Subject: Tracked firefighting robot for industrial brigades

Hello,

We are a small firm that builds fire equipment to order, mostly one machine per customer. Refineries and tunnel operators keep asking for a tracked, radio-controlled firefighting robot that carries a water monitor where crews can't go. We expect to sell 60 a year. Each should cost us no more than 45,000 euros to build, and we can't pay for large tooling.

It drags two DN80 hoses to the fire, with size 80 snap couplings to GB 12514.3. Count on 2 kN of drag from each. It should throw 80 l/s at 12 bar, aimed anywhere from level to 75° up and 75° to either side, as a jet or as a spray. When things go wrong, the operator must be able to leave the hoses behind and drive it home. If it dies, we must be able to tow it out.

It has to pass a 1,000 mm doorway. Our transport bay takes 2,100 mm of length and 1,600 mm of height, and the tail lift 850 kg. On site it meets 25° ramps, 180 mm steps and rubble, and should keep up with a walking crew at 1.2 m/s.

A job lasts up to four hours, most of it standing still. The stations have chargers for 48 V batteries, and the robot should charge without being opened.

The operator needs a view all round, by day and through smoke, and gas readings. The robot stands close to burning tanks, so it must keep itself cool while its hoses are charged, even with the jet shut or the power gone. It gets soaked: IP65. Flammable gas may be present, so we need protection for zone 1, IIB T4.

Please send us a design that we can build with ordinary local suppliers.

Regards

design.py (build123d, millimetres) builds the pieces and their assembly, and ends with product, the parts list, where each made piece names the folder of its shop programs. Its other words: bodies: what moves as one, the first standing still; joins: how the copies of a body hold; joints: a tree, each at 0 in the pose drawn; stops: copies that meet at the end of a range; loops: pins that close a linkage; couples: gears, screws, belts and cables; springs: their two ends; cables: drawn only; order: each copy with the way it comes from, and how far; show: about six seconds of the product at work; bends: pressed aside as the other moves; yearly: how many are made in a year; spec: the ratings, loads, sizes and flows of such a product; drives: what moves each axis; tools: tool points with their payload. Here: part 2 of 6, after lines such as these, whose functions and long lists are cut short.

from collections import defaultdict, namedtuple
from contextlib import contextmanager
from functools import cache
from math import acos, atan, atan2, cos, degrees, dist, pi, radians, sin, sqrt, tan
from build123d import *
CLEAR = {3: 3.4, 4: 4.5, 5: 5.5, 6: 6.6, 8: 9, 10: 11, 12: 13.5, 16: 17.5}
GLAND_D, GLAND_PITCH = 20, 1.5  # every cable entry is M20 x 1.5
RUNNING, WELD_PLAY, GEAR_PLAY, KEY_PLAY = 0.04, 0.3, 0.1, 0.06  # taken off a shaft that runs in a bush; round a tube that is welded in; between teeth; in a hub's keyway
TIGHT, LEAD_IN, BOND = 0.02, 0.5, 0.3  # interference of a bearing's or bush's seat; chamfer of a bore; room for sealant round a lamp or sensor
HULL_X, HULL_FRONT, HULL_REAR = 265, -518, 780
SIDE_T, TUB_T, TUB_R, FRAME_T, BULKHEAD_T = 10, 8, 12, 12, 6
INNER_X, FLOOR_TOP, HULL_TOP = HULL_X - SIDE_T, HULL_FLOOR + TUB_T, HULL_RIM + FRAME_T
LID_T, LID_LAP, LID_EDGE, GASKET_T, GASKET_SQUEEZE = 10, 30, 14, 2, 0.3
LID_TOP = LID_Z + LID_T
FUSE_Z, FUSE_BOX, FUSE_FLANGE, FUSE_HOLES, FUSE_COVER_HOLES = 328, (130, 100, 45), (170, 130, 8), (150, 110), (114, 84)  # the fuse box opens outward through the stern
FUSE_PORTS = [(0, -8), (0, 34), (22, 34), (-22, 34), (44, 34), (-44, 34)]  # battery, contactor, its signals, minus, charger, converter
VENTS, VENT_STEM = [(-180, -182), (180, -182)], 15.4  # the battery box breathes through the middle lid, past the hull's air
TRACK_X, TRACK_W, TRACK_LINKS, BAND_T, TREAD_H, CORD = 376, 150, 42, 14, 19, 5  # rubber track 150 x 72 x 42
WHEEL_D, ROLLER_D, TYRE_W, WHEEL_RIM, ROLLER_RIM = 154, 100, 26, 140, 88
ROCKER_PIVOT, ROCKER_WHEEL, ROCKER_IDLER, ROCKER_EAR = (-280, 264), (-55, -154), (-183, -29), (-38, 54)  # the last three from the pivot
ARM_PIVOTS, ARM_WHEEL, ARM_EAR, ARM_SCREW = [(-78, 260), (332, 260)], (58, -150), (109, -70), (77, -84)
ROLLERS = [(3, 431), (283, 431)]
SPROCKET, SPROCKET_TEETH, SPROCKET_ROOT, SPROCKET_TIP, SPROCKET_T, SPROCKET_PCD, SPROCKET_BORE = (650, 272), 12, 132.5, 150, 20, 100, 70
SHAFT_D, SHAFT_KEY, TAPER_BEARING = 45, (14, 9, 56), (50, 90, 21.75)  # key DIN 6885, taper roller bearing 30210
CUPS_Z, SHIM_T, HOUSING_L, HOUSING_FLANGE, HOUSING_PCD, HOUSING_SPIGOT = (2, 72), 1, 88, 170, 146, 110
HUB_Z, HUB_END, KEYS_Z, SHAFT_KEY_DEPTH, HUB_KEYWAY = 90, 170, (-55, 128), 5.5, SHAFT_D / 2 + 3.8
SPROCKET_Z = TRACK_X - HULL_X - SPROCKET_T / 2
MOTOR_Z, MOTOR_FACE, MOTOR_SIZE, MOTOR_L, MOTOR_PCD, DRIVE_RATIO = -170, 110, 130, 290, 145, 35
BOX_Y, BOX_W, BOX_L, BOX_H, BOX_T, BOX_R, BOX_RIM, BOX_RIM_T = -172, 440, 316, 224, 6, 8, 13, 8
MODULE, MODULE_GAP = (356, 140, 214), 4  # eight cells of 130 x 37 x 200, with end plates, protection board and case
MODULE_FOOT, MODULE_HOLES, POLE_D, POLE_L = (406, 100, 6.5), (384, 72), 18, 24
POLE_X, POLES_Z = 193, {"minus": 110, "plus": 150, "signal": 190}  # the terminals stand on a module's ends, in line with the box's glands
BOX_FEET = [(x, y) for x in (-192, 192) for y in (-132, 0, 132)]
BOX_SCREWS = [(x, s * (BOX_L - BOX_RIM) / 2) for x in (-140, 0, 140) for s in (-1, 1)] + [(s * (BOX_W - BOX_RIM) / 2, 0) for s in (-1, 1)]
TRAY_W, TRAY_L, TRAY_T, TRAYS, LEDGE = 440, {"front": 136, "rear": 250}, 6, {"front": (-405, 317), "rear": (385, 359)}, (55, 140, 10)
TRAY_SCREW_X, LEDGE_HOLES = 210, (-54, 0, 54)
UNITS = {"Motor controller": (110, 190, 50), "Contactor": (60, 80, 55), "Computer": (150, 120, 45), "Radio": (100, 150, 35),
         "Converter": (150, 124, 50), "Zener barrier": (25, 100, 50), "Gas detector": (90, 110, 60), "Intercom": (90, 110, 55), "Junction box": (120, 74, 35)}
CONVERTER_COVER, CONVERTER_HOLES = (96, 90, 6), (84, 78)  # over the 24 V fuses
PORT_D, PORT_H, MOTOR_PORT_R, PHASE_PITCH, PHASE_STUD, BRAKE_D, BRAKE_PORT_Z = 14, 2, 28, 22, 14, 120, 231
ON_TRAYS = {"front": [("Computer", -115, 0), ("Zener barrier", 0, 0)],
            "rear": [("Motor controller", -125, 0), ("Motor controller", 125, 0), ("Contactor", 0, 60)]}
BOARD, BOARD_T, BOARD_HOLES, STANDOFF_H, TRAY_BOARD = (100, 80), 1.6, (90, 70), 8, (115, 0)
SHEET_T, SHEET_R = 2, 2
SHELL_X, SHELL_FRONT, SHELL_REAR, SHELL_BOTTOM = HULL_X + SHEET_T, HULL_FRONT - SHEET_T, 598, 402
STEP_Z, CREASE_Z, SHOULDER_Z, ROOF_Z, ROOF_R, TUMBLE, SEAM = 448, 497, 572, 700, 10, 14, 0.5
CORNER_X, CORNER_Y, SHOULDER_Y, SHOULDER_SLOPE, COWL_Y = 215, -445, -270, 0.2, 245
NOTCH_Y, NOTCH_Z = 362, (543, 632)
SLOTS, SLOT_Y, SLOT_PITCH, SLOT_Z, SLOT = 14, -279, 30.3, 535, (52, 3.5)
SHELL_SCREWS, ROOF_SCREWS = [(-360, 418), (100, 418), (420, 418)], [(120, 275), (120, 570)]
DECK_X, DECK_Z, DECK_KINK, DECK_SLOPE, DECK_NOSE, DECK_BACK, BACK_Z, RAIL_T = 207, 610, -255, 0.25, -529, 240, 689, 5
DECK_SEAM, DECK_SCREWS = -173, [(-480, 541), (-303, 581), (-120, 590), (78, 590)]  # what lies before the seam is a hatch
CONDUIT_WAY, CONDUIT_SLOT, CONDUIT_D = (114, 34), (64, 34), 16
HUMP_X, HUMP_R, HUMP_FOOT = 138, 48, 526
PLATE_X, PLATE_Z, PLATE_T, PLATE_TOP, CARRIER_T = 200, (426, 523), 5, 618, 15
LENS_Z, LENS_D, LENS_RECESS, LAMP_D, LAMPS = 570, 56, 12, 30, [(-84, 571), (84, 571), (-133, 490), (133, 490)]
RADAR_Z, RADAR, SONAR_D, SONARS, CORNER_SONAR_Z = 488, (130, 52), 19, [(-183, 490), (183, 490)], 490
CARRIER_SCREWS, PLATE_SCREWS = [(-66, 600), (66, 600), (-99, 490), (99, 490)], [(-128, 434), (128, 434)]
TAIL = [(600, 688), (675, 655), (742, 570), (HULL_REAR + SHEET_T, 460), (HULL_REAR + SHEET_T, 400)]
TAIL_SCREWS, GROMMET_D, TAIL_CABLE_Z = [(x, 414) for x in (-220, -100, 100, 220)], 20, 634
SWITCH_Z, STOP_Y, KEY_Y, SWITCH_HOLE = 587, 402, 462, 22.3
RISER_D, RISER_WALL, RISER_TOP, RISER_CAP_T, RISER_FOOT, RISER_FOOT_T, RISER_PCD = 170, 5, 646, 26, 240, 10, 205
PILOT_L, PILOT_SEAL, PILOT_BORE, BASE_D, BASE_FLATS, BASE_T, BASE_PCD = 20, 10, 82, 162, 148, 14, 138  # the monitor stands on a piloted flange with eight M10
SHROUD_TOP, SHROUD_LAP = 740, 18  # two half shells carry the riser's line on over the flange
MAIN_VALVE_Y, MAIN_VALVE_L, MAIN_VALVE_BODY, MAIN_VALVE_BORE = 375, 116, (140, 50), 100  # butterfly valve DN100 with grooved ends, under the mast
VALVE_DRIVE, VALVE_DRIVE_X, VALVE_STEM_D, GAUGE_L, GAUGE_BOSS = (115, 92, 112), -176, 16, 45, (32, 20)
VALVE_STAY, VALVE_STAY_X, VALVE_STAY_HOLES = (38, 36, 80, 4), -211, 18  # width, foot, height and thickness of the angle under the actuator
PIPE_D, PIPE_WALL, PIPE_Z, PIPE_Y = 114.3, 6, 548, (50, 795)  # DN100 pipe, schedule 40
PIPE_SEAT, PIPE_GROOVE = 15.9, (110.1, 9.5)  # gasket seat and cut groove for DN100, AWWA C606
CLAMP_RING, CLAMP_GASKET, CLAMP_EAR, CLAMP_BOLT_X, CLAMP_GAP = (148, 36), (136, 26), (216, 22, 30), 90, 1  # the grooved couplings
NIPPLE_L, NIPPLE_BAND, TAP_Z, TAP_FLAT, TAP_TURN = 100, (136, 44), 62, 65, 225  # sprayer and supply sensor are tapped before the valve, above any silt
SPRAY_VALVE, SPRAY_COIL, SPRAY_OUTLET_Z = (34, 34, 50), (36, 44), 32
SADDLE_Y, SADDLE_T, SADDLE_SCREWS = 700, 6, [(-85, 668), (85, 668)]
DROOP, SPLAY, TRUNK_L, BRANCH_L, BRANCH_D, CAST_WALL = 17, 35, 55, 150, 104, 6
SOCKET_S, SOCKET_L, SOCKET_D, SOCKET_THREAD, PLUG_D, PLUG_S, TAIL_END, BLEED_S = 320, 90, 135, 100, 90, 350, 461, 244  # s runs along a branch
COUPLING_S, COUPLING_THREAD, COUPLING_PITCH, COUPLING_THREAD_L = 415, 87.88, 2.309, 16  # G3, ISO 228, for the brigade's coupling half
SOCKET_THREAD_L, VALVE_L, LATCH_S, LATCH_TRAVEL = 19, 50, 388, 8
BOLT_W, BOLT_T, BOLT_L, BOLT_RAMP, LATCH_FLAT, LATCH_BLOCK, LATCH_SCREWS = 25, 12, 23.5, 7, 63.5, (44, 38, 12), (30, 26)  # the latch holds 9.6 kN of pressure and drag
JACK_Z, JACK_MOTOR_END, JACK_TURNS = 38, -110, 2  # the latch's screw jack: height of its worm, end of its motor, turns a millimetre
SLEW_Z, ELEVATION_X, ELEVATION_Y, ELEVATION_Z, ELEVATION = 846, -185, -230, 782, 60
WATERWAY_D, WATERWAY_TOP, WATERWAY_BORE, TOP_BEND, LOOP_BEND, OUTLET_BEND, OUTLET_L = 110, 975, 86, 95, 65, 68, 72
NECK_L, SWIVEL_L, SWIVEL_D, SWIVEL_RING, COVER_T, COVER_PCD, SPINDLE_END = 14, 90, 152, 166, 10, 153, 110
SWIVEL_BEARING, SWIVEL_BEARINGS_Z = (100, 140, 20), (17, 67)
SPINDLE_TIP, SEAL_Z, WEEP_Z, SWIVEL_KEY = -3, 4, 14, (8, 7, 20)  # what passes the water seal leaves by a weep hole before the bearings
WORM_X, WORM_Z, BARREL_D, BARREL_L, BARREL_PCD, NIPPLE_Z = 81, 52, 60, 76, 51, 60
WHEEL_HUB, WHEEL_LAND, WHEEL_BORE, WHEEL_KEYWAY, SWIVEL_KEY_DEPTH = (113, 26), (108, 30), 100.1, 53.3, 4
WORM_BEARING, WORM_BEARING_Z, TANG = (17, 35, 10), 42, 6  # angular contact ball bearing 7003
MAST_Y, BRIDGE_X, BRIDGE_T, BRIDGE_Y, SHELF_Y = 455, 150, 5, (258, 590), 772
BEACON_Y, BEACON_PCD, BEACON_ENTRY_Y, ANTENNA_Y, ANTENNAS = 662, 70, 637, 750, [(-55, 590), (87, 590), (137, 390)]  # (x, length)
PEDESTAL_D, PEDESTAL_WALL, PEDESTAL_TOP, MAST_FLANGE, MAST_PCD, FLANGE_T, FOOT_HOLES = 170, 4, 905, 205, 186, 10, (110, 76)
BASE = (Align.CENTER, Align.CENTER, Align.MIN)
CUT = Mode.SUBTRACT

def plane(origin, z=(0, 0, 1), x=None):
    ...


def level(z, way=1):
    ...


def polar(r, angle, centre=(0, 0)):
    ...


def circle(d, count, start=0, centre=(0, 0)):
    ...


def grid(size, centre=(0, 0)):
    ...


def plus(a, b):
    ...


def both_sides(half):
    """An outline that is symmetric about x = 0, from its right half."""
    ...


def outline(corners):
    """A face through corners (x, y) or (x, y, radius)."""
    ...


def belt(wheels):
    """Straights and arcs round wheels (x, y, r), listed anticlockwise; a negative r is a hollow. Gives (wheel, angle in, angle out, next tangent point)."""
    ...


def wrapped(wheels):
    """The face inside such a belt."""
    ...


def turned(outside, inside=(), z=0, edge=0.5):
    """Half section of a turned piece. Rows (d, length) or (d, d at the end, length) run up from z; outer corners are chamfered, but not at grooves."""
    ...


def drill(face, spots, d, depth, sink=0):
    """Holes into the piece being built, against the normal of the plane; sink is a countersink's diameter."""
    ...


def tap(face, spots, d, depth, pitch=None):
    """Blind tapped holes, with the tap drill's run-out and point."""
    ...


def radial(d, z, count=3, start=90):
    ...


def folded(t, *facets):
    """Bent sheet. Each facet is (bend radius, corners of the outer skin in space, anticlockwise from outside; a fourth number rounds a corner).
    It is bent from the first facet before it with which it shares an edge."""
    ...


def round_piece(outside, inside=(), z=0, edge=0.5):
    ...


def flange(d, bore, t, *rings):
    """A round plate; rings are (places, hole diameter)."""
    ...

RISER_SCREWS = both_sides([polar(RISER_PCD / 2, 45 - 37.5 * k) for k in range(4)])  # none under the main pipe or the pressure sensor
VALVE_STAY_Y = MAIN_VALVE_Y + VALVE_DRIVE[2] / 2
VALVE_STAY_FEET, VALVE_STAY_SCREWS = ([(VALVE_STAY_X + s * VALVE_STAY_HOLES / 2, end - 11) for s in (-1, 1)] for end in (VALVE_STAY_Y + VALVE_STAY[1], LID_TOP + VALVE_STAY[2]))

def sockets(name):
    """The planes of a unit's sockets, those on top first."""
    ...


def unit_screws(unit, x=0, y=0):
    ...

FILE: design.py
# ---------------------------------------------------------------- track and its drive
def track_wheels(offset=0):
    wheels = [(*plus(ROCKER_PIVOT, ROCKER_WHEEL), WHEEL_D / 2), (*plus(ARM_PIVOTS[1], ARM_WHEEL), WHEEL_D / 2), (*SPROCKET, SPROCKET_ROOT),
              *[(*p, ROLLER_D / 2) for p in ROLLERS[::-1]], (*plus(ROCKER_PIVOT, ROCKER_IDLER), WHEEL_D / 2)]
    return [(y, z, r + offset) for y, z, r in wheels]


def track_places(shift):
    """A place at each link on the cord line, with y outward; at shift 0 one lies on the sprocket's rearmost tooth."""
    runs, run = [], 0
    for wheel, start, end, onward in belt(track_wheels(CORD)):
        arc, leave = radians(end - start) * wheel[2], polar(wheel[2], end, wheel)
        if wheel[:2] == SPROCKET:
            first = run + radians(-start % 360) * wheel[2]
        runs.append((run, arc, wheel, start, end))
        run += arc + dist(leave, onward)
    for k in range(TRACK_LINKS):
        s = (first + (k + shift) * run / TRACK_LINKS) % run
        begin, arc, wheel, start, end = [r for r in runs if r[0] <= s][-1]
        angle = min(start + degrees((s - begin) / wheel[2]), end)
        yield Pos(*polar(max(s - begin - arc, 0), end + 90, polar(wheel[2], angle, wheel))) * Rot(0, 0, angle - 90)


def make_track():
    skin, half = BAND_T - CORD, TRACK_W / 2

    def block(foot, top):  # each is (length, from u, to u, height over the cord line)
        return Solid.make_loft([Wire.make_polygon([(-l / 2, h, a), (l / 2, h, a), (l / 2, h, b), (-l / 2, h, b)]) for l, a, b, h in (foot, top)], ruled=True)
    with BuildPart() as track:
        extrude(wrapped(track_wheels(BAND_T)) - wrapped(track_wheels()), half, both=True)
        lugs = []
        for s in (1, -1):
            tread = block((42, s * 17, s * (half - 1), skin - 5), (18, s * 27, s * (half - 15), skin + TREAD_H))
            horn = block((28, s * 15, s * 34, 4 - CORD), (10, s * 17, s * 26, -24 - CORD))
            lugs += [tread.moved(at) for at in track_places(0.5 + s / 4)] + [horn.moved(at) for at in track_places(0.5)]
        rib = block((22, -16, 16, skin - 3), (14, -14, 14, skin + 10))
        window = block((46, -13, 13, -CORD - 5), (30, -13, 13, skin + 2))
        add(lugs + [rib.moved(at) for at in track_places(0.5)])
        add([window.moved(at) for at in track_places(0)], mode=CUT)
        split(bisect_by=plane((0, -0.01, 0), (0, 1, 0)))  # lugs flatten on the floor
    return track.part


def make_sprocket():
    step = 360 / SPROCKET_TEETH
    with BuildPart() as wheel:
        with BuildSketch():
            Circle(SPROCKET_ROOT - 0.1)
            with PolarLocations(0, SPROCKET_TEETH):
                add(outline([(SPROCKET_ROOT - 6, -19), (SPROCKET_TIP, -6, 4), (SPROCKET_TIP, 6, 4), (SPROCKET_ROOT - 6, 19)]))
            with PolarLocations(0, 6, step):
                add(outline([(60, 0, 9), (110, -34, 9), (110, 34, 9)]), mode=CUT)
            Circle(SPROCKET_BORE / 2 + 0.15, mode=CUT)
        extrude(amount=SPROCKET_T)
        drill(level(SPROCKET_T), circle(SPROCKET_PCD, 6), CLEAR[10], SPROCKET_T)
    return wheel.part


def make_sprocket_hub():
    face = SPROCKET_Z + SPROCKET_T
    with BuildPart() as hub:
        revolve(turned([(SPROCKET_BORE, face - HUB_Z), (128, 12), (82, 9), (66, HUB_END - face - 21)], [(SHAFT_D, HUB_END - HUB_Z)], HUB_Z), Axis.Z)
        with Locations((0, 0, HUB_Z)):
            Box(HUB_KEYWAY, SHAFT_KEY[0] + KEY_PLAY, HUB_END - HUB_Z, align=(Align.MIN, Align.CENTER, Align.MIN), mode=CUT)
        drill(level(face + 12), circle(SPROCKET_PCD, 6), 10, 12)
    return hub.part


def make_hub_washer():
    return round_piece([(58, 6)], [(CLEAR[12], 6)], edge=1)


def keyway(d, key, z, depth):
    """Mills a keyway for a key of form A on the +x side of the shaft being built."""
    ends = [(s * (key[2] - key[0]) / 2, 0, key[0] / 2) for s in (-1, 1)]
    extrude(plane((d / 2 - depth, 0, z), (1, 0, 0), (0, 0, 1)) * wrapped(ends), depth + 1, mode=CUT)


def make_drive_shaft():
    d, _, width = TAPER_BEARING
    inner, outer = CUPS_Z[0] + width, CUPS_Z[1] - width
    with BuildPart() as shaft:
        revolve(turned([(SHAFT_D - 0.03, 100), (d + TIGHT, inner), (58, outer - inner), (d + TIGHT, HUB_Z - outer), (SHAFT_D - 0.03, HUB_END - HUB_Z - 1)], z=-100), Axis.Z)
        for z in KEYS_Z:
            keyway(SHAFT_D, SHAFT_KEY, z, SHAFT_KEY_DEPTH)
        tap(level(HUB_END - 1), [(0, 0)], 12, 26)
    return shaft.part


def make_bearing_housing():
    with BuildPart() as housing:
        revolve(turned([(HOUSING_SPIGOT, SIDE_T - 1), (HOUSING_FLANGE, 12), (112, HOUSING_L - 12)],
                       [(TAPER_BEARING[1] - TIGHT, CUPS_Z[1] + SIDE_T - 1), (80, 3), (60, HOUSING_L - CUPS_Z[1] - 11), (72, 8)], 1 - SIDE_T), Axis.Z)
        drill(level(12), circle(HOUSING_PCD, 6), CLEAR[10], 12)
    return housing.part


def make_taper_cup():
    _, d, width = TAPER_BEARING
    return round_piece([(d, 17)], [(76, 84, 17)])


def make_taper_cone():
    d, _, width = TAPER_BEARING
    return round_piece([(75.8 + 1.75 * 8 / 17, 83.8, 15.25), (64, width - 17)], [(d, 20)], 1.75)


REDUCER_INPUT = plane((-MOTOR_FACE, 0, MOTOR_Z), (-1, 0, 0))


def make_reducer():
    spigot = SIDE_T + CUPS_Z[0] - SHIM_T
    with BuildPart() as case:
        revolve(turned([(142, 79), (HOUSING_FLANGE, 16), (TAPER_BEARING[1] - 0.1, spigot)], [(66, 95), (82, spigot)], -SIDE_T - 95, edge=1), Axis.Z)
        with Locations((0, 0, MOTOR_Z)):
            Box(MOTOR_SIZE, MOTOR_SIZE, MOTOR_SIZE)
        with BuildSketch(REDUCER_INPUT):
            RectangleRounded(MOTOR_SIZE, MOTOR_SIZE, 10)
        extrude(amount=-18)
        with Locations(REDUCER_INPUT.offset(-32)):
            Cylinder(55, 30)
        drill(REDUCER_INPUT, [(0, 0)], 110, 5)
        revolve(turned([(34, -MOTOR_Z - SIDE_T - 95), (76, 10)], z=MOTOR_Z, edge=0), Axis.Z, mode=CUT)
        add(round_piece([(40, MOTOR_FACE - 20), (50, 10), (40, 30)], z=-MOTOR_FACE - 20, edge=0).moved(REDUCER_INPUT.location), mode=CUT)
        drill(REDUCER_INPUT, circle(MOTOR_PCD, 4, 45), 8, 18)
        drill(level(-SIDE_T), circle(HOUSING_PCD, 6), 10, 16)
    return case.part


def make_reducer_output():
    with BuildPart() as sleeve:
        revolve(turned([(33.8, 44.6), (75.8, 9.8), (65.8, 84.6)], [(0, 48), (SHAFT_D, 91)], MOTOR_Z + 20.5), Axis.Z)
        with Locations((0, 0, -94)):
            Box(HUB_KEYWAY, SHAFT_KEY[0] + KEY_PLAY, 94, align=(Align.MIN, Align.CENTER, Align.MIN), mode=CUT)
    return sleeve.part


def rotor_key(play=0, mode=Mode.ADD):
    with Locations((0, 0, -50)):
        Box(13.5 + play, 6 + play, 45, align=(Align.MIN, Align.CENTER, Align.MIN), mode=mode)


def make_reducer_input():
    with BuildPart() as shaft:
        revolve(turned([(39.8, MOTOR_FACE - 20.9), (49.8, 9.8), (39.8, 20.1)], [(0, MOTOR_FACE - 37), (22, 46)], -MOTOR_FACE - 19), Axis.Z)
        rotor_key(0.05, CUT)
    return shaft.part


MOTOR_PORTS = [*[plane((0, k * PHASE_PITCH, MOTOR_L + PHASE_STUD)) for k in (1, 0, -1)], plane((MOTOR_PORT_R, 0, MOTOR_L + PORT_H)),
               plane((0, BRAKE_D / 2 + PORT_H, BRAKE_PORT_Z), (0, 1, 0))]  # three phase terminals, brake and encoder, the brake's second feed


def make_drive_motor():
    with BuildPart() as motor:
        with BuildSketch():
            RectangleRounded(MOTOR_SIZE, MOTOR_SIZE, 10)
        extrude(amount=12)
        with BuildSketch(level(12)):
            Rectangle(MOTOR_SIZE, MOTOR_SIZE)
            chamfer(vertices(), 40)
        extrude(amount=MOTOR_L - 92)
        revolve(turned([(109.9, 4), (100, MOTOR_L - 80), (BRAKE_D, 50), (96, 30)], z=-4, edge=1), Axis.Z)  # pilot, brake and encoder cap
        revolve(turned([(22.2, 24), (70, 160), (22.2, 50)], z=-4, edge=0), Axis.Z, mode=CUT)
        drill(level(12), circle(MOTOR_PCD, 4, 45), CLEAR[8], 12)
        with Locations(MOTOR_PORTS):
            Cylinder(PORT_D / 2, PHASE_STUD, align=(Align.CENTER, Align.CENTER, Align.MAX))
    return motor.part


def make_drive_rotor():
    with BuildPart() as rotor:
        revolve(turned([(22, 76), (69, 158), (22, 50)], z=-55), Axis.Z)
        rotor_key()
    return rotor.part


# ---------------------------------------------------------------- battery and electronics
MODULE_Y = (MODULE[1] + MODULE_GAP) / 2
MODULE_FEET = [p for s in (-1, 1) for p in grid(MODULE_HOLES, (0, s * MODULE_Y))]
BOX_ENTRIES = [plane((-POLE_X, BOX_L / 2, BOX_T + z), (0, 1, 0)) for z in POLES_Z.values()]
BOX_VENTS = [(x, y - BOX_Y) for x, y in VENTS]


def make_battery_tub():
    x, y = BOX_W / 2 - BOX_T, BOX_L / 2
    line = [(-y, BOX_H), (-y, 0), (y, 0), (y, BOX_H)]
    with BuildPart() as tub:
        add(folded(BOX_T, *[(BOX_R, [(x, *a), (-x, *a), (-x, *b), (x, *b)]) for a, b in zip(line, line[1:])]))
        drill(level(BOX_T), BOX_FEET + MODULE_FEET, 6, BOX_T)
        for face in BOX_ENTRIES:
            drill(face, [(0, 0)], GLAND_D, BOX_T)
    return tub.part


def make_battery_end():
    with BuildPart() as end:
        extrude(outline(both_sides([(BOX_L / 2, 0, BOX_R + BOX_T), (BOX_L / 2, BOX_H)])), BOX_T)
    return end.part


def make_battery_rim():
    with BuildPart() as rim:
        with BuildSketch():
            RectangleRounded(BOX_W, BOX_L, 3)
            RectangleRounded(BOX_W - 2 * BOX_RIM, BOX_L - 2 * BOX_RIM, 8, mode=CUT)
        extrude(amount=BOX_RIM_T)
        drill(level(BOX_RIM_T), BOX_SCREWS, 5, BOX_RIM_T)
    return rim.part


def make_battery_lid():
    with BuildPart() as lid:
        with BuildSketch():
            RectangleRounded(BOX_W + 6, BOX_L + 6, 6)
        extrude(amount=BOX_T)
        drill(level(BOX_T), BOX_SCREWS, CLEAR[5], BOX_T)
        drill(level(BOX_T), BOX_VENTS, GROMMET_D, BOX_T)
    return lid.part


def make_battery_vent():
    reach = LID_TOP - FLOOR_TOP - BOX_H - BOX_RIM_T + 6
    with BuildPart() as vent:
        revolve(turned([(VENT_STEM - 2, VENT_STEM, 2), (VENT_STEM, reach - 10), (GLAND_D, 8), (24, 8), (26, 18)], z=-reach), Axis.Z)
        hexagon(27, 8)
        drill(level(-reach, -1), [(0, 0)], 12, reach + 22)
    return vent.part


def make_fuse_box():
    (w, h, depth), (*rim, t) = FUSE_BOX, FUSE_FLANGE
    with BuildPart() as box:
        with BuildSketch():
            RectangleRounded(w, h, 8)
        extrude(amount=-depth)
        with BuildSketch():
            RectangleRounded(*rim, 8)
        extrude(amount=t)
        with BuildSketch(level(t)):
            RectangleRounded(w - 24, h - 24, 12)
        extrude(amount=-depth, mode=CUT)
        drill(level(t), grid(FUSE_HOLES), CLEAR[6], t)
        drill(level(t), grid(FUSE_COVER_HOLES), 5, 12)
        with Locations([(*p, -depth - PORT_H) for p in FUSE_PORTS]):
            Cylinder(PORT_D / 2, PORT_H, align=BASE)
    return box.part


def make_fuse_cover():
    t = FUSE_FLANGE[2]
    with BuildPart() as cover:
        with BuildSketch():
            RectangleRounded(*FUSE_BOX[:2], 8)
        extrude(amount=t)
        with Locations((0, 0, t)):  # the isolator's handle
            Cylinder(18, 8, align=BASE)
            Box(10, 60, 22, align=BASE)
        drill(level(t), grid(FUSE_COVER_HOLES), CLEAR[5], t)
    return cover.part


def make_battery_module():
    with BuildPart() as module:
        Box(*MODULE, align=BASE)
        Box(*MODULE_FOOT, align=BASE)
        for s, pole in ((-1, "plus"), (1, "minus")):
            with Locations([plane((s * MODULE[0] / 2, 0, POLES_Z[name]), (s, 0, 0)) for name in (pole, "signal")]):
                Cylinder(POLE_D / 2, POLE_L, align=BASE)
        drill(level(MODULE_FOOT[2]), grid(MODULE_HOLES), CLEAR[6], MODULE_FOOT[2])
    return module.part


def make_tray_ledge():
    with BuildPart() as ledge:
        Box(*LEDGE, align=(Align.MAX, Align.CENTER, Align.MAX))
        drill(level(0), [(TRAY_SCREW_X - INNER_X, y) for y in LEDGE_HOLES], 6, LEDGE[2])
    return ledge.part


def tray_screws(bay):
    return both_sides([(TRAY_SCREW_X, y) for y in (LEDGE_HOLES[1:] if bay == "front" else LEDGE_HOLES[::2])])


def tray(bay):
    with BuildPart() as plate:
        x, y = TRAY_W / 2, TRAY_L[bay] / 2
        extrude(outline(both_sides([(x - 36, -y, 12), (x, 52 - y, 12), (x, y, 12)])), TRAY_T)
        drill(level(TRAY_T), tray_screws(bay), CLEAR[6], TRAY_T)
        drill(level(TRAY_T), [p for unit in ON_TRAYS[bay] for p in unit_screws(*unit)], 4, TRAY_T)
        if bay == "front":
            drill(level(TRAY_T), grid(BOARD_HOLES, TRAY_BOARD), 3, TRAY_T)
    return plate.part


def make_front_tray():
    return tray("front")


def make_rear_tray():
    return tray("rear")


def make_unit(name):
    """A boxed unit with a mounting flange at each end."""
    w, l, h = UNITS[name]
    with BuildPart() as unit:
        Box(w, l - 24, h, align=BASE)
        fillet(unit.edges().filter_by(Axis.Z), 4)
        Box(w - 10, l, 4, align=BASE)
        drill(level(4), unit_screws(name), CLEAR[4], 4)
        with Locations(sockets(name)):
            Cylinder(PORT_D / 2, PORT_H, align=(Align.CENTER, Align.CENTER, Align.MAX))
    return unit.part


def make_converter():
    top = level(UNITS["Converter"][2])
    with BuildPart() as converter:
        add(make_unit("Converter"))
        with BuildSketch(top):
            RectangleRounded(*[size - 12 for size in CONVERTER_HOLES], 8)  # the fuses' well
        extrude(amount=-16, mode=CUT)
        drill(top, grid(CONVERTER_HOLES), 5, 12)
    return converter.part


def make_converter_cover():
    *size, t = CONVERTER_COVER
    with BuildPart() as cover:
        with BuildSketch():
            RectangleRounded(*size, 6)
        extrude(amount=t)
        drill(level(t), grid(CONVERTER_HOLES), CLEAR[5], t)
    return cover.part


def make_driver_board():
    with BuildPart() as board:
        Box(*BOARD, BOARD_T, align=BASE)
        drill(level(BOARD_T), grid(BOARD_HOLES), 3.2, BOARD_T)
    return board.part


# ---------------------------------------------------------------- covers
def flank_x(z, inset=0):
    return SHELL_X - inset - max(z - CREASE_Z, 0) * tan(radians(TUMBLE))


def on_flank(corners, inset=0):
    return [(flank_x(z, inset), y, z, *r) for y, z, *r in corners]


def flank_plane(y, z, inset=0):
    return plane((flank_x(z, inset), y, z), (cos(radians(TUMBLE)), 0, sin(radians(TUMBLE))))


def shoulder_z(y):
    return SHOULDER_Z + min(y - SHOULDER_Y, 0) * SHOULDER_SLOPE


def deck_z(y):
    return DECK_Z + min(y - DECK_KINK, 0) * DECK_SLOPE


PEAK_Y, INSIDE = CORNER_Y - 13.5, SHEET_T + 0.08  # where corner, shoulder and flank meet; what lies inside a flank stands back so far


@cache
def make_left_flank():
    low, high = NOTCH_Z
    band = on_flank([(SHELL_FRONT, SHELL_BOTTOM), (SHELL_REAR, SHELL_BOTTOM), (SHELL_REAR, CREASE_Z), (CORNER_Y, CREASE_Z), (CORNER_Y, STEP_Z), (SHELL_FRONT, STEP_Z)])
    slope = on_flank([(CORNER_Y, CREASE_Z), (SHELL_REAR, CREASE_Z), (SHELL_REAR, low, 3), (NOTCH_Y, low, 15), (NOTCH_Y, high, 3), (SHELL_REAR, high, 3), (SHELL_REAR, ROOF_Z),
                      (COWL_Y, ROOF_Z), (COWL_Y, SHOULDER_Z), (SHOULDER_Y, SHOULDER_Z), (PEAK_Y, shoulder_z(PEAK_Y))])
    roof = [(x, y, ROOF_Z) for x, y in ((flank_x(ROOF_Z), COWL_Y), (flank_x(ROOF_Z), SHELL_REAR), (SEAM, SHELL_REAR), (SEAM, COWL_Y))]
    top = shoulder_z(SHELL_FRONT) - SHEET_T - 0.3
    front = [(x, SHELL_FRONT, z) for x, z in ((SEAM, SHELL_BOTTOM), (SHELL_X, SHELL_BOTTOM), (SHELL_X, STEP_Z), (CORNER_X, STEP_Z), (CORNER_X, top), (PLATE_X - 4, top), (PLATE_X - 4, STEP_Z), (SEAM, STEP_Z))]
    with BuildPart() as flank:
        add(folded(SHEET_T, (0, band), (SHEET_R, slope), (ROOF_R, roof), (SHEET_R, front)))
        with BuildSketch(flank_plane(SLOT_Y, SLOT_Z)):
            with Locations([(k * SLOT_PITCH, 0) for k in range(SLOTS)]):
                SlotOverall(*SLOT, rotation=90)
        extrude(amount=-SHEET_T, mode=CUT)
        drill(level(ROOF_Z), [(0, MAST_Y)], PEDESTAL_D + 4, SHEET_T)
        drill(level(ROOF_Z), ROOF_SCREWS, CLEAR[5], SHEET_T)
        drill(plane((SHELL_X, 0, 0), (1, 0, 0)), SHELL_SCREWS, CLEAR[6], SHEET_T)
        drill(plane((0, SHELL_FRONT, 0), (0, -1, 0)), PLATE_SCREWS, CLEAR[6], SHEET_T)
    return flank.part


def mirrored(piece):
    with BuildPart() as other:
        add(piece)
        mirror(about=Plane.YZ, mode=Mode.REPLACE)
    return other.part


def make_right_flank():
    return mirrored(make_left_flank())


def make_left_shoulder():
    inner, outer, lift = DECK_X - SHEET_T, flank_x(SHOULDER_Z, INSIDE), lambda corners: [(x, y, shoulder_z(y)) for x, y in corners]
    with BuildPart() as shoulder:
        add(folded(SHEET_T, (0, lift([(inner, SHOULDER_Y), (outer, SHOULDER_Y), (outer, COWL_Y - 0.2), (inner, COWL_Y - 0.2)])),
                   (SHEET_R, lift([(outer, SHOULDER_Y), (inner, SHOULDER_Y), (inner, SHELL_FRONT), (CORNER_X - 1, SHELL_FRONT), (flank_x(shoulder_z(PEAK_Y), INSIDE), PEAK_Y)]))))
    return shoulder.part


def make_right_shoulder():
    return mirrored(make_left_shoulder())


CORNER_START = CORNER_X + 1.7  # the plate meets the flank with its inner edges; the weld fills the vee
CORNER_RUN = Vector(SHELL_X - CORNER_START, CORNER_Y - 1.2 - SHELL_FRONT)
CORNER_SONAR = (CORNER_RUN.length / 2, CORNER_SONAR_Z)


def make_corner_plate():
    end, peak = CORNER_RUN.length, (PEAK_Y - 1.7 - SHELL_FRONT) / CORNER_RUN.normalized().Y
    with BuildPart() as plate:
        extrude(outline([(0, STEP_Z + SHEET_T), (end, STEP_Z + SHEET_T), (end, CREASE_Z), (peak, shoulder_z(PEAK_Y)), (0, shoulder_z(SHELL_FRONT))]), -SHEET_T)
        drill(level(0), [CORNER_SONAR], SONAR_D + BOND, SHEET_T)
    return plate.part


def make_corner_step():
    with BuildPart() as step:
        extrude(outline([(CORNER_X + 0.2, SHELL_FRONT), (SHELL_X, SHELL_FRONT, 4), (SHELL_X, CORNER_Y - 0.2), (SHELL_X - 5, CORNER_Y - 0.2), (CORNER_X + 0.2, SHELL_FRONT + 5)]), SHEET_T)
    return step.part


def make_cowl_front():
    top = ROOF_Z - INSIDE
    with BuildPart() as plate:
        extrude(outline([(SEAM, DECK_Z + 2), (DECK_X - 25, DECK_Z + 2), (DECK_X - 25, SHOULDER_Z - 6), (flank_x(SHOULDER_Z - 6, INSIDE), SHOULDER_Z - 6), (flank_x(top, INSIDE), top, ROOF_R), (SEAM, top)]), SHEET_T)
    return plate.part


def make_deck_rail():
    front, rear = HULL_FRONT + 12, COWL_Y - 10
    with BuildPart() as rail:
        extrude(outline([(front, shoulder_z(front) - 12), (SHOULDER_Y, SHOULDER_Z - 12), (rear, SHOULDER_Z - 12), (rear, DECK_Z - 6), (DECK_KINK, DECK_Z - 6), (front, deck_z(front) - 6)]), RAIL_T)
        drill(level(RAIL_T), DECK_SCREWS, 5, RAIL_T)
    return rail.part


def with_mirrored(facets):
    return facets + [(bend, [(-p[0], *p[1:]) for p in reversed(corners)]) for bend, corners in facets]


def deck_skirt(front, rear, slant=0):
    return [(DECK_X, y, z) for y, z in ((rear, DECK_Z), (front, DECK_Z), (front + slant, SHOULDER_Z + 1), (rear, SHOULDER_Z + 1))]


def cut_skirts(*reliefs):
    """Screw holes, and reliefs where two bends meet, in the piece being built."""
    for s in (-1, 1):
        for relief in reliefs:
            extrude(Pos(s * (DECK_X - 5)) * Face(Wire.make_polygon(relief)), 6, dir=(s, 0, 0), mode=CUT)
    for side in (DECK_X, SHEET_T - DECK_X):
        drill(plane((side, 0, 0), (1, 0, 0)), DECK_SCREWS, CLEAR[5], SHEET_T)


def make_deck():
    x, front = DECK_X, DECK_SEAM + SEAM
    top = [(p, y, DECK_Z) for p, y in both_sides([(x, front), (x, DECK_BACK)])]
    back = [(-x, DECK_BACK, DECK_Z), (x, DECK_BACK, DECK_Z), (x - 8, DECK_BACK, BACK_Z, 24), (8 - x, DECK_BACK, BACK_Z, 24)]
    with BuildPart() as deck:
        add(folded(SHEET_T, (0, top), (SHEET_R, back), *with_mirrored([(SHEET_R, deck_skirt(front, DECK_BACK))])))
        cut_skirts([(0, DECK_BACK + a, DECK_Z + b) for a, b in ((-5, -5), (3, -5), (3, 5), (-5, 5))])
        drill(level(DECK_Z), [(0, 0)], RISER_D + 4, SHEET_T)
        with BuildSketch(level(DECK_Z)):
            with Locations(CONDUIT_WAY):
                SlotOverall(*CONDUIT_SLOT, rotation=90)
        extrude(amount=-SHEET_T, mode=CUT)
    return deck.part

def make_deck_hatch():
    x, rear, flat, r = DECK_X, DECK_SEAM - SEAM, HUMP_X - HUMP_R - SHEET_T, HUMP_R + SHEET_T
    slope_y = lambda z: DECK_KINK - (DECK_Z - z) / DECK_SLOPE
    hump = [(flat + (r + 0.6) * sin(radians(a)), slope_y(DECK_Z - r + r * cos(radians(a)) + SHEET_T)) for a in (30, 45, 60, 75, 90)]  # the edge that follows the nose hood
    root, nose, skirt_y = hump[0][0] - 6, hump[-1][0], DECK_NOSE + 18
    top = [(p, y, DECK_Z) for p, y in both_sides([(root, DECK_KINK), (x, DECK_KINK), (x, rear)])]
    slope = [(p, y, deck_z(y)) for p, y in [(x, DECK_KINK), (root, DECK_KINK), *hump, (nose, DECK_NOSE), (x, DECK_NOSE)]]
    lip = [(x, DECK_NOSE, deck_z(DECK_NOSE)), (nose, DECK_NOSE, deck_z(DECK_NOSE)), (nose, DECK_NOSE, PLATE_Z[1] + 0.5), (x, DECK_NOSE, PLATE_Z[1] + 0.5)]
    front_skirt = [(x, y, z) for y, z in ((DECK_KINK, DECK_Z), (DECK_NOSE, deck_z(DECK_NOSE)), (skirt_y, shoulder_z(skirt_y) + 1), (SHOULDER_Y, SHOULDER_Z + 1), (DECK_KINK + 4, SHOULDER_Z + 1))]
    down, under = Vector(0, -1, -DECK_SLOPE).normalized(), Vector(0, DECK_SLOPE, -1).normalized()
    kink, tip = Vector(0, DECK_KINK, DECK_Z), Vector(0, DECK_NOSE, deck_z(DECK_NOSE))
    with BuildPart() as hatch:
        add(folded(SHEET_T, (0, top), *with_mirrored([(SHEET_R, slope), (16, lip), (SHEET_R, deck_skirt(DECK_KINK, rear, 5)), (SHEET_R, front_skirt)])))
        cut_skirts([kink + down * 2 - under, kink + down * 2 + under * 6, kink + (0, 2, -6), kink + (0, 2, 1)],
                   [tip - down * a + under * b for a, b in ((16, -1), (-16, -1), (-16, 40), (16, 40))])
    return hatch.part


def make_nose_hood():
    line = [(HUMP_X, HUMP_FOOT), (HUMP_X, DECK_Z), (-HUMP_X, DECK_Z), (-HUMP_X, HUMP_FOOT)]
    front, rear = SHELL_FRONT + 0.3, DECK_KINK - 0.8
    with BuildPart() as hood:
        add(folded(SHEET_T, *[(HUMP_R, [(a[0], front, a[1]), (a[0], rear, a[1]), (b[0], rear, b[1]), (b[0], front, b[1])]) for a, b in zip(line, line[1:])]))
    return hood.part


def sensor_holes(face, t):
    drill(face, [(0, LENS_Z)], LENS_D + BOND, t)
    drill(face, LAMPS, LAMP_D + BOND, t)


def make_front_plate():
    with BuildPart() as plate:
        with BuildSketch():
            add(outline(both_sides([(PLATE_X, PLATE_Z[0], 25), (PLATE_X, PLATE_Z[1], 3), (HUMP_X, PLATE_Z[1], 0.5), (HUMP_X, PLATE_TOP, 52)])))
            with Locations((0, RADAR_Z)):
                RectangleRounded(RADAR[0] + 0.4, RADAR[1] + 0.4, 4, mode=CUT)
        extrude(amount=PLATE_T)
        sensor_holes(level(PLATE_T), PLATE_T)
        drill(level(PLATE_T), SONARS, SONAR_D + BOND, PLATE_T)
        drill(level(PLATE_T), CARRIER_SCREWS + PLATE_SCREWS, CLEAR[5], PLATE_T)
    return plate.part


def make_sensor_carrier():
    notch, bottom = RADAR[0] / 2 + 3, LID_TOP + 11
    with BuildPart() as carrier:
        extrude(outline(both_sides([(notch, RADAR_Z + RADAR[1] / 2 + 3, 4), (notch, bottom, 3), (162, bottom, 8), (162, HUMP_FOOT - 6, 8), (HUMP_X - 8, HUMP_FOOT - 6, 3), (HUMP_X - 8, DECK_Z - 3, 44)])), -CARRIER_T)
        sensor_holes(level(0), CARRIER_T)
        drill(level(0), CARRIER_SCREWS, 5, CARRIER_T)
    return carrier.part


def tail_entries():
    """Planes on the hood where the beacon's cable and the antennas' pass."""
    def on_facet(k, x, share):
        a, run = Vector(x, *TAIL[k]), Vector(0, *TAIL[k + 1]) - Vector(0, *TAIL[k])
        return plane(a + run * share, Vector(1, 0, 0).cross(run))
    return [on_facet(0, 0, (BEACON_ENTRY_Y - TAIL[0][0]) / (TAIL[1][0] - TAIL[0][0]))] + [on_facet(1, x, (TAIL_CABLE_Z - TAIL[1][1]) / (TAIL[2][1] - TAIL[1][1])) for x, _ in ANTENNAS]


def make_tail_hood():
    edge = lambda p: flank_x(p[1], 2 * INSIDE)
    with BuildPart() as hood:
        add(folded(SHEET_T, *[(16, [(-edge(a), *a), (edge(a), *a), (edge(b), *b), (-edge(b), *b)]) for a, b in zip(TAIL, TAIL[1:])]))
        down = Vector(0, TAIL[2][0] - TAIL[1][0], TAIL[2][1] - TAIL[1][1])
        with Locations(plane(Vector(0, *TAIL[1]) + down * 0.42, down)):
            Box(PIPE_D + 8, 400, 400, align=BASE, mode=CUT)  # the main pipe passes here
        drill(plane((0, HULL_REAR, 0), (0, -1, 0)), TAIL_SCREWS, CLEAR[6], SHEET_T)
        for face in tail_entries():
            drill(face, [(0, 0)], GROMMET_D, SHEET_T)
    return hood.part


def cheek():
    front, bottom = NOTCH_Y - 18, LID_TOP + 4
    crease = TAIL[3][0] + (TAIL[2][0] - TAIL[3][0]) * (CREASE_Z - TAIL[3][1]) / (TAIL[2][1] - TAIL[3][1])
    slope = on_flank([(front, CREASE_Z), (crease, CREASE_Z), (*TAIL[2], 60), (*TAIL[1], 60), TAIL[0], (front, TAIL[0][1] - 6)], INSIDE)
    band = on_flank([(crease, CREASE_Z), (front, CREASE_Z), (front, bottom), (SHELL_REAR - 20, bottom), (SHELL_REAR - 20, HULL_TOP + 1), (TAIL[3][0], HULL_TOP + 1), TAIL[3]], INSIDE)
    return folded(SHEET_T, (0, slope), (SHEET_R, band))


def make_left_cheek():
    with BuildPart() as side:
        add(cheek())
        drill(flank_plane(0, SWITCH_Z, INSIDE), [(STOP_Y, 0), (KEY_Y, 0)], SWITCH_HOLE, SHEET_T)
    return side.part


def make_right_cheek():
    with BuildPart() as side:
        add(cheek())
        drill(flank_plane(0, SWITCH_Z, INSIDE), [(KEY_Y, 0)], SWITCH_HOLE, SHEET_T)  # for the charging socket
    return mirrored(side.part)


def make_switch_panel():
    with BuildPart() as panel:
        extrude(outline([(STOP_Y - 32, -34, 8), (KEY_Y + 30, -34, 8), (KEY_Y + 30, 34, 8), (STOP_Y - 32, 34, 8)]), SHEET_T)
        drill(level(SHEET_T), [(STOP_Y, 0), (KEY_Y, 0)], SWITCH_HOLE, SHEET_T)
    return panel.part


# ---------------------------------------------------------------- pipework
RISER_Z = (LID_TOP + RISER_FOOT_T, RISER_TOP - RISER_CAP_T)
PILOT_D = SWIVEL_BEARING[0] - 0.1
BASE_BOLTS, SHROUD_Z = circle(BASE_PCD, 8, 22.5), RISER_TOP - SHROUD_LAP
PIPE_BORE, PIPE_GAP = PIPE_D - 2 * PIPE_WALL, [MAIN_VALVE_Y + s * MAIN_VALVE_L / 2 for s in (-1, 1)]
GROOVED_END, GROOVED_L, TAIL_PIPE_Y = [(PIPE_D, PIPE_SEAT), PIPE_GROOVE], PIPE_SEAT + PIPE_GROOVE[1], PIPE_GAP[1] + NIPPLE_L
GAUGE_TAP, SPRAY_TAP = radial(2 * TAP_FLAT, TAP_Z, 4, 0)[:2]


def make_riser_foot():
    return flange(RISER_FOOT, 0, RISER_FOOT_T, (RISER_SCREWS, CLEAR[10]))


def make_riser():
    with BuildPart() as riser:
        add(flange(RISER_D, RISER_D - 2 * RISER_WALL, RISER_Z[1] - RISER_Z[0]))
        drill(plane((0, RISER_D, PIPE_Z - RISER_Z[0]), (0, 1, 0)), [(0, 0)], PIPE_D + WELD_PLAY, RISER_D)
        drill(plane((0, -RISER_D, PIPE_Z - RISER_Z[0]), (0, -1, 0)), [(0, 0)], GAUGE_BOSS[0] + WELD_PLAY, RISER_D)
    return riser.part


def make_riser_cap():
    """z = 0 is its top. 12.6 kN of pressure and 1,100 N m of recoil put 5.6 kN on the worst bolt."""
    seat = RISER_D - 2 * SHEET_T
    with BuildPart() as cap:
        revolve(turned([(RISER_D, RISER_CAP_T - SHROUD_LAP), (seat, SHROUD_LAP)], [(SWIVEL_BEARING[0], RISER_CAP_T)], -RISER_CAP_T, edge=1), Axis.Z)
        tap(level(0), BASE_BOLTS, 10, 18)
        for face in radial(seat, -SHROUD_LAP / 2, 4, 45):
            tap(face, [(0, 0)], 4, 10)
    return cap.part


def make_riser_shroud():
    gap = degrees(SEAM / RISER_D)
    with BuildPart() as shroud:
        revolve(Rot(0, 0, gap) * turned([(RISER_D, SHROUD_TOP - SHROUD_Z)], [(RISER_D - 2 * SHEET_T, SHROUD_TOP - SHROUD_Z)], edge=0), Axis.Z, 180 - 2 * gap)
        for face in radial(RISER_D, SHROUD_LAP / 2, 4, 45)[:2]:
            drill(face, [(0, 0)], CLEAR[4], 2 * SHEET_T)
    return shroud.part


def make_main_pipe():
    length = PIPE_GAP[0] - PIPE_Y[0]
    return round_piece([(PIPE_D, length - GROOVED_L), *GROOVED_END[::-1]], [(PIPE_BORE, length)])


def nipple_blank():
    half = NIPPLE_BAND[1] / 2
    return round_piece([*GROOVED_END, (PIPE_D, TAP_Z - half - GROOVED_L), NIPPLE_BAND, (PIPE_D, NIPPLE_L - TAP_Z - half)], [(PIPE_BORE, NIPPLE_L)])


def make_tail_nipple():
    with BuildPart() as nipple:
        add(nipple_blank())
        for face in (GAUGE_TAP, SPRAY_TAP):
            split(bisect_by=face, keep=Keep.BOTTOM)
            drill(face, [(0, 0)], GLAND_D, TAP_FLAT / 2)
    return nipple.part


def make_tail_pipe():
    length = PIPE_Y[1] - TAIL_PIPE_Y
    with BuildPart() as pipe:
        add(flange(PIPE_D, PIPE_BORE, length + PIPE_D))
        split(bisect_by=plane((0, 0, length), (0, sin(radians(DROOP)), cos(radians(DROOP)))), keep=Keep.BOTTOM)
    return pipe.part


def make_coupling_half():
    """Its two keys lie in the grooves of pipe and valve, and its chamber holds the gasket over their joint."""
    (d, width), key, land = CLAMP_RING, (PIPE_GROOVE[0], PIPE_GROOVE[1] - 0.4), (PIPE_D + 0.4, PIPE_SEAT - CLAMP_GASKET[1] / 2)
    half = PIPE_SEAT + key[1]
    rim = (d - 18, half - width / 2)
    with BuildPart() as housing:
        revolve(turned([rim, CLAMP_RING, rim], z=-half, edge=2), Axis.Z)
        Box(*CLAMP_EAR, align=(Align.CENTER, Align.MIN, Align.CENTER))
        revolve(turned([key, land, CLAMP_GASKET, land, key], z=-half, edge=0), Axis.Z, mode=CUT)
        split(bisect_by=plane((0, CLAMP_GAP / 2, 0), (0, 1, 0)))
        drill(plane((0, CLAMP_EAR[1], 0), (0, 1, 0)), both_sides([(CLAMP_BOLT_X, 0)]), CLEAR[12], CLAMP_EAR[1])
    return housing.part


def make_coupling_gasket():  # drawn free: its lips stretch over the pipe
    return round_piece([CLAMP_GASKET], [(PIPE_D - 3, CLAMP_GASKET[1])], -CLAMP_GASKET[1] / 2)


VALVE_DRIVE_HOLES = [(x, PIPE_Z - z) for x, z in VALVE_STAY_SCREWS]


def make_main_valve():
    """z runs upstream; the stem lies along x."""
    end = [*GROOVED_END, (PIPE_D, (MAIN_VALVE_L - MAIN_VALVE_BODY[1]) / 2 - GROOVED_L)]
    with BuildPart() as valve:
        revolve(turned([*end, MAIN_VALVE_BODY, *end[::-1]], z=-MAIN_VALVE_L / 2), Axis.Z)
        with Locations(plane((0, 0, 0), (-1, 0, 0))):
            Cylinder(20, -VALVE_DRIVE_X, align=BASE)
        with Locations((VALVE_DRIVE_X, 0)):
            Box(*VALVE_DRIVE)
        drill(level(MAIN_VALVE_L / 2), [(0, 0)], MAIN_VALVE_BORE, MAIN_VALVE_L)
        drill(plane((64.2, 0, 0), (1, 0, 0)), [(0, 0)], VALVE_STEM_D + 0.1, 214.4)
        drill(level(VALVE_DRIVE[2] / 2), VALVE_DRIVE_HOLES, 6, 12)
    return valve.part


def make_valve_stay():  # it carries the actuator, so that the valve can't turn in its couplings
    width, foot, height, t = VALVE_STAY
    a, b, y, top = VALVE_STAY_X - width / 2, VALVE_STAY_X + width / 2, VALVE_STAY_Y, LID_TOP + height
    with BuildPart() as stay:
        add(folded(t, (0, [(a, y, LID_TOP), (b, y, LID_TOP), (b, y, top, 5), (a, y, top, 5)]), (t, [(b, y, LID_TOP), (a, y, LID_TOP), (a, y + foot, LID_TOP, 5), (b, y + foot, LID_TOP, 5)])))
        drill(plane((0, y, 0), (0, -1, 0)), VALVE_STAY_SCREWS, CLEAR[6], t)
        drill(level(LID_TOP + t), VALVE_STAY_FEET, CLEAR[6], t)
    return stay.part


SPRAY_OUTLET = plane((-SPRAY_VALVE[0] / 2, 0, SPRAY_OUTLET_Z), (-1, 0, 0))


def make_spray_valve():
    with BuildPart() as valve:
        Box(*SPRAY_VALVE, align=BASE)
        revolve(turned([(GLAND_D, 12), (16, SPRAY_VALVE[2] + 4), SPRAY_COIL], z=-12), Axis.Z)
        drill(level(-12, -1), [(0, 0)], 12, SPRAY_OUTLET_Z + 2)
        drill(SPRAY_OUTLET, [(0, 0)], GLAND_D, 10)
        drill(SPRAY_OUTLET, [(0, 0)], 12, SPRAY_VALVE[0] / 2 + 6)
    return valve.part


def make_main_valve_disc():
    with BuildPart() as vane:
        with Locations(Plane.XZ):
            Sphere(MAIN_VALVE_BORE / 2 - 0.1)
            Box(PIPE_D, PIPE_D, 10, mode=Mode.INTERSECT)
        with Locations(plane((64, 0, 0), (-1, 0, 0))):
            Cylinder(VALVE_STEM_D / 2, 214, align=BASE)
    return vane.part


def make_pipe_saddle():
    x, top, toe = SADDLE_SCREWS[1][0] + 18, PIPE_Z - 20, SADDLE_SCREWS[0][1] - 20
    with BuildPart() as saddle:
        add(folded(SADDLE_T, (0, [(x, SADDLE_Y, LID_TOP), (-x, SADDLE_Y, LID_TOP), (-x + 30, SADDLE_Y, top), (x - 30, SADDLE_Y, top)]),
                   (2 * SADDLE_T, [(-x, SADDLE_Y, LID_TOP), (x, SADDLE_Y, LID_TOP), (x, toe, LID_TOP, 6), (-x, toe, LID_TOP, 6)])))
        drill(plane((0, SADDLE_Y, PIPE_Z), (0, 1, 0)), [(0, 0)], PIPE_D + 0.4, SADDLE_T)
        drill(level(LID_TOP + SADDLE_T), SADDLE_SCREWS, CLEAR[8], SADDLE_T)
    return saddle.part


def y_body(wall=0, past=0):
    """The Y-piece's outside or, with a wall, its waterway; it lies in the XY plane."""
    with BuildPart() as body:
        with Locations(plane((0, 0, 0), (0, -1, 0))):
            Cylinder(PIPE_D / 2 - wall, TRUNK_L + past, align=BASE)
        with Locations(plane((0, 0, 0), (0, 1, 0))):
            Sphere(PIPE_D / 2 - wall, arc_size1=0, align=None)
        with Locations([plane((0, 0, 0), (*polar(1, 90 + s * SPLAY), 0), (0, 0, 1)) for s in (-1, 1)]):
            Cylinder(BRANCH_D / 2 - wall, BRANCH_L + past, align=BASE)
        if not wall:
            fillet(body.edges().filter_by(GeomType.ELLIPSE), 4)  # the crotch
    return body.part


def make_y_piece():
    with BuildPart() as piece:
        add(y_body())
        add(y_body(CAST_WALL, 1), mode=CUT)
    return piece.part


NECK_END = SOCKET_S + 4 + SOCKET_THREAD_L
BLEED_PORTS = radial(BRANCH_D + 8, BLEED_S, 4, 180)[:2]


def make_inlet_neck():
    with BuildPart() as neck:
        revolve(turned([(BRANCH_D, BLEED_S - BRANCH_L - 9), (BRANCH_D + 8, 18), (BRANCH_D, SOCKET_S - BLEED_S - 15), (BRANCH_D + 8, 6), (SOCKET_THREAD - 3, 4), (SOCKET_THREAD, SOCKET_THREAD_L)],
                       [(BRANCH_D - 2 * CAST_WALL, NECK_END - BRANCH_L - VALVE_L - 8), (84, 8), (88, VALVE_L)], BRANCH_L, edge=1), Axis.Z)
        for face in BLEED_PORTS:
            drill(face, [(0, 0)], 12, 2 * CAST_WALL)
    return neck.part


def make_inlet_gasket():
    return flange(SOCKET_THREAD, 77, GASKET_T)


def make_check_valve():
    with BuildPart() as valve:
        revolve(turned([(87.9, VALVE_L)], [(76, VALVE_L)]), Axis.Z)
        Box(80, 6, VALVE_L - 8, align=BASE)  # the two leaves, open
    return valve.part


LAND_D = PLUG_D + 4  # the latch lies in a wider bore, which the O-ring passes without touching


LATCH_FACE = plane((LATCH_FLAT, 0, LATCH_S), (1, 0, 0))
LATCH_SLOT = (BOLT_W + BOLT_T + 0.2, BOLT_T + 0.2)


def make_inlet_socket():
    room = GASKET_T - GASKET_SQUEEZE
    with BuildPart() as socket:
        revolve(turned([(SOCKET_D, SOCKET_L)], [(SOCKET_THREAD, SOCKET_THREAD_L), (SOCKET_THREAD + 1, 4 + room), (76, PLUG_S - NECK_END - room),
                                                   (PLUG_D, 22), (PLUG_D, LAND_D, 4), (LAND_D, SOCKET_S + SOCKET_L - PLUG_S - 26)], SOCKET_S, edge=1), Axis.Z)
        with Locations(LATCH_FACE.location * Pos(0, -LATCH_BLOCK[1] / 2 - 0.5)):
            Box(SOCKET_D, SOCKET_L, SOCKET_D, align=(Align.CENTER, Align.MIN, Align.MIN), mode=CUT)
        with BuildSketch(LATCH_FACE):
            SlotOverall(*LATCH_SLOT)
        extrude(amount=-LATCH_FLAT / 2, mode=CUT)
        tap(LATCH_FACE, grid(LATCH_SCREWS), 4, 10)
    return socket.part


PLUG_SEAL_S = PLUG_S + 14


def make_hose_plug():
    """Swivels in the socket; the latch runs in its groove. It carries the coupling half, and is dropped and fetched back with the hose."""
    d = PLUG_D - 0.2
    return round_piece([(d - 3, d, 4), (d, 7.8), (PLUG_D - 5, 4), (d, 10.5), (LAND_D - 0.2, LATCH_S - PLUG_S - 32.7), (PLUG_D - 12, BOLT_T + 0.4), (LAND_D - 0.2, COUPLING_S - LATCH_S - BOLT_T / 2 - 4.2),
                        (84, 4), (COUPLING_THREAD, COUPLING_THREAD_L)], [(68, COUPLING_S + COUPLING_THREAD_L - PLUG_S - 0.2)], PLUG_S + 0.2)


def make_hose_coupling():
    """Male half of the snap coupling for size 80 fire hose, GB 12514.3."""
    length = TAIL_END - COUPLING_S
    return round_piece([(104, 20), (82, length - 30), (88, 4), (88, 83, 6)], [(COUPLING_THREAD, COUPLING_THREAD_L), (70, length - COUPLING_THREAD_L)], COUPLING_S)


BOLT_TOP = (PLUG_D - 12) / 2 + 0.5 + BOLT_L - LATCH_FLAT  # from the flat; the tip stands 0.5 off the groove's floor
BOLT_SHAPE = [(0, -BOLT_T / 2), (BOLT_L, -BOLT_T / 2), (BOLT_L, BOLT_T / 2), (BOLT_RAMP, BOLT_T / 2), (0, BOLT_T / 2 - BOLT_RAMP)]


def make_latch_bolt():
    """x runs outward from its tip. The ramp finds the plug's groove; under pressure the plug bears on its flat back."""
    with BuildPart() as bolt:
        extrude(outline(BOLT_SHAPE), BOLT_W / 2, both=True)
        tap(plane((BOLT_L, 0, 0), (1, 0, 0)), [(0, 0)], 6, 10)
    return bolt.part


JACK_WORM = plane((0, 0, JACK_Z), (0, 1, 0))


def make_latch_jack():
    """The motor drives one end of its worm, a hand wheel the other."""
    with BuildPart() as jack:
        Box(*LATCH_BLOCK, align=BASE)
        revolve(turned([(32, 56)], z=LATCH_BLOCK[2], edge=0), Axis.Z)
        add(round_piece([(36, -JACK_MOTOR_END - 24), (20, 50)], z=JACK_MOTOR_END).moved(JACK_WORM.location))
        add(round_piece([(12.2, 7), (8.1, 14)], z=5.2, edge=0).moved(JACK_WORM.location), mode=CUT)
        Box(BOLT_W + 1, BOLT_T + 1, LATCH_TRAVEL + 1, align=BASE, mode=CUT)
        Cylinder(5.05, 40 + LATCH_TRAVEL, align=BASE, mode=CUT)
        drill(level(LATCH_BLOCK[2]), grid(LATCH_SCREWS), CLEAR[4], LATCH_BLOCK[2])
    return jack.part


def make_latch_wheel():
    with BuildPart() as wheel:
        revolve(turned([(12, 6.8), (8, 15.9), (50, 10)], z=5.3), Axis.Z)
        drill(level(38), circle(56, 6), 14, 10)
    return wheel.part


def make_latch_pin():
    return round_piece([(6, 8), (10, 40 - BOLT_TOP)], z=BOLT_TOP - 8)


# ---------------------------------------------------------------- monitor
WORM_PLANE = plane((WORM_X, 0, WORM_Z), (0, 1, 0), (-1, 0, 0))
COVER_SCREWS = circle(COVER_PCD, 8, 7.5)


def swivel_body(stock=0):
    """The housing's outside; stock is left on the faces that are machined."""
    with BuildPart() as body:
        revolve(turned([(WATERWAY_D, NECK_L - 4), (WATERWAY_D, SWIVEL_D, 14), (SWIVEL_D, 54), (SWIVEL_D, SWIVEL_RING, 6), (SWIVEL_RING, SWIVEL_L - 70 + stock)], z=-NECK_L, edge=0), Axis.Z)
        with Locations(WORM_PLANE):
            Cylinder(BARREL_D / 2, 2 * (BARREL_L + stock))
    return body.part


def make_swivel_housing(stock=0):
    """stock stays in the seal's land and the bearings' seat until the waterway is welded."""
    d, outside, _ = SWIVEL_BEARING
    seat, land, bore = SWIVEL_BEARINGS_Z[0], d + 0.3 - 2 * stock, outside - TIGHT - 2 * stock
    with BuildPart() as housing:
        add(swivel_body())
        revolve(turned([(d - 4, NECK_L + SPINDLE_TIP - 1), (land, SEAL_Z - SPINDLE_TIP - 1), (d + 5, 4), (land, 4 - stock), (land, d + 2.3, 1 + stock), (outside - 8, seat - SEAL_Z - 7),
                        (bore, SWIVEL_L - seat - 1 - stock), (bore, outside + 2, 1 + stock)], z=-NECK_L, edge=0), Axis.Z, mode=CUT)
        drill(WORM_PLANE.offset(BARREL_L), [(0, 0)], WORM_BEARING[1] - TIGHT, 2 * BARREL_L)
        for way in (1, -1):
            tap(plane((WORM_X, way * BARREL_L, WORM_Z), (0, way, 0)), circle(BARREL_PCD, 4, 45), 4, 12)
        tap(level(SWIVEL_L), COVER_SCREWS, 6, 12)
        drill(plane((0, -SWIVEL_D / 2, NIPPLE_Z), (0, -1, 0)), [(0, 0)], 6, 10)
        drill(plane((SWIVEL_D / 2, 0, WEEP_Z), (1, 0, 0)), [(0, 0)], 3.5, 14)
    return housing.part


SPINDLE_SHOULDER, SPINDLE_D, BASE_Z = SWIVEL_BEARINGS_Z[1] + SWIVEL_BEARING[2], SWIVEL_BEARING[0] + 8, SLEW_Z - RISER_TOP


def swivel_spindle(bore, *base, stock=0):
    d, seat = SWIVEL_BEARING[0], SWIVEL_BEARINGS_Z[0]
    land = d - RUNNING + 2 * stock
    rows = [(d - 2, land, 2 + 2 * stock), (land, seat - SPINDLE_TIP - 5.15 - 2 * stock), (96.5, 3.15), (d + TIGHT + 2 * stock, SPINDLE_SHOULDER - seat), *base]
    with BuildPart() as spindle:
        revolve(turned(rows, [(bore, sum(row[-1] for row in rows))], SPINDLE_TIP), Axis.Z)
        keyway(d, SWIVEL_KEY, WORM_Z, SWIVEL_KEY_DEPTH)
    return spindle.part


def make_elevation_spindle(stock=0):
    return swivel_spindle(WATERWAY_BORE, (SPINDLE_D, SPINDLE_END - SPINDLE_SHOULDER), stock=stock)


def make_slew_spindle(stock=0):
    return swivel_spindle(PILOT_BORE, (SPINDLE_D, BASE_Z - BASE_T - SPINDLE_SHOULDER), (PILOT_D, BASE_T + PILOT_SEAL - 2), (SWIVEL_BEARING[0] - 4.8, 4),
                          (PILOT_D, PILOT_L - PILOT_SEAL - 4), (PILOT_D, PILOT_D - 2, 2), stock=stock)


def make_base_flange(stock=0):
    """The vise holds it by its two flats."""
    with BuildPart() as base:
        add(flange(BASE_D, PILOT_D + WELD_PLAY, BASE_T + stock, (BASE_BOLTS, CLEAR[10])))
        Box(BASE_D + 2, BASE_FLATS, BASE_T + stock, align=BASE, mode=Mode.INTERSECT)
    return base.part


def make_swivel_cover():
    outside, spigot, land = SWIVEL_BEARING[1], SWIVEL_L - SPINDLE_SHOULDER, (SPINDLE_D + 0.4, COVER_T / 2 - 2)
    with BuildPart() as cover:
        revolve(turned([(outside - 0.1, spigot), (SWIVEL_RING, COVER_T)], [(outside - 8, spigot), land, (SPINDLE_D + 5, 4), land], SPINDLE_SHOULDER), Axis.Z)
        drill(level(SWIVEL_L + COVER_T), COVER_SCREWS, CLEAR[6], COVER_T)
    return cover.part
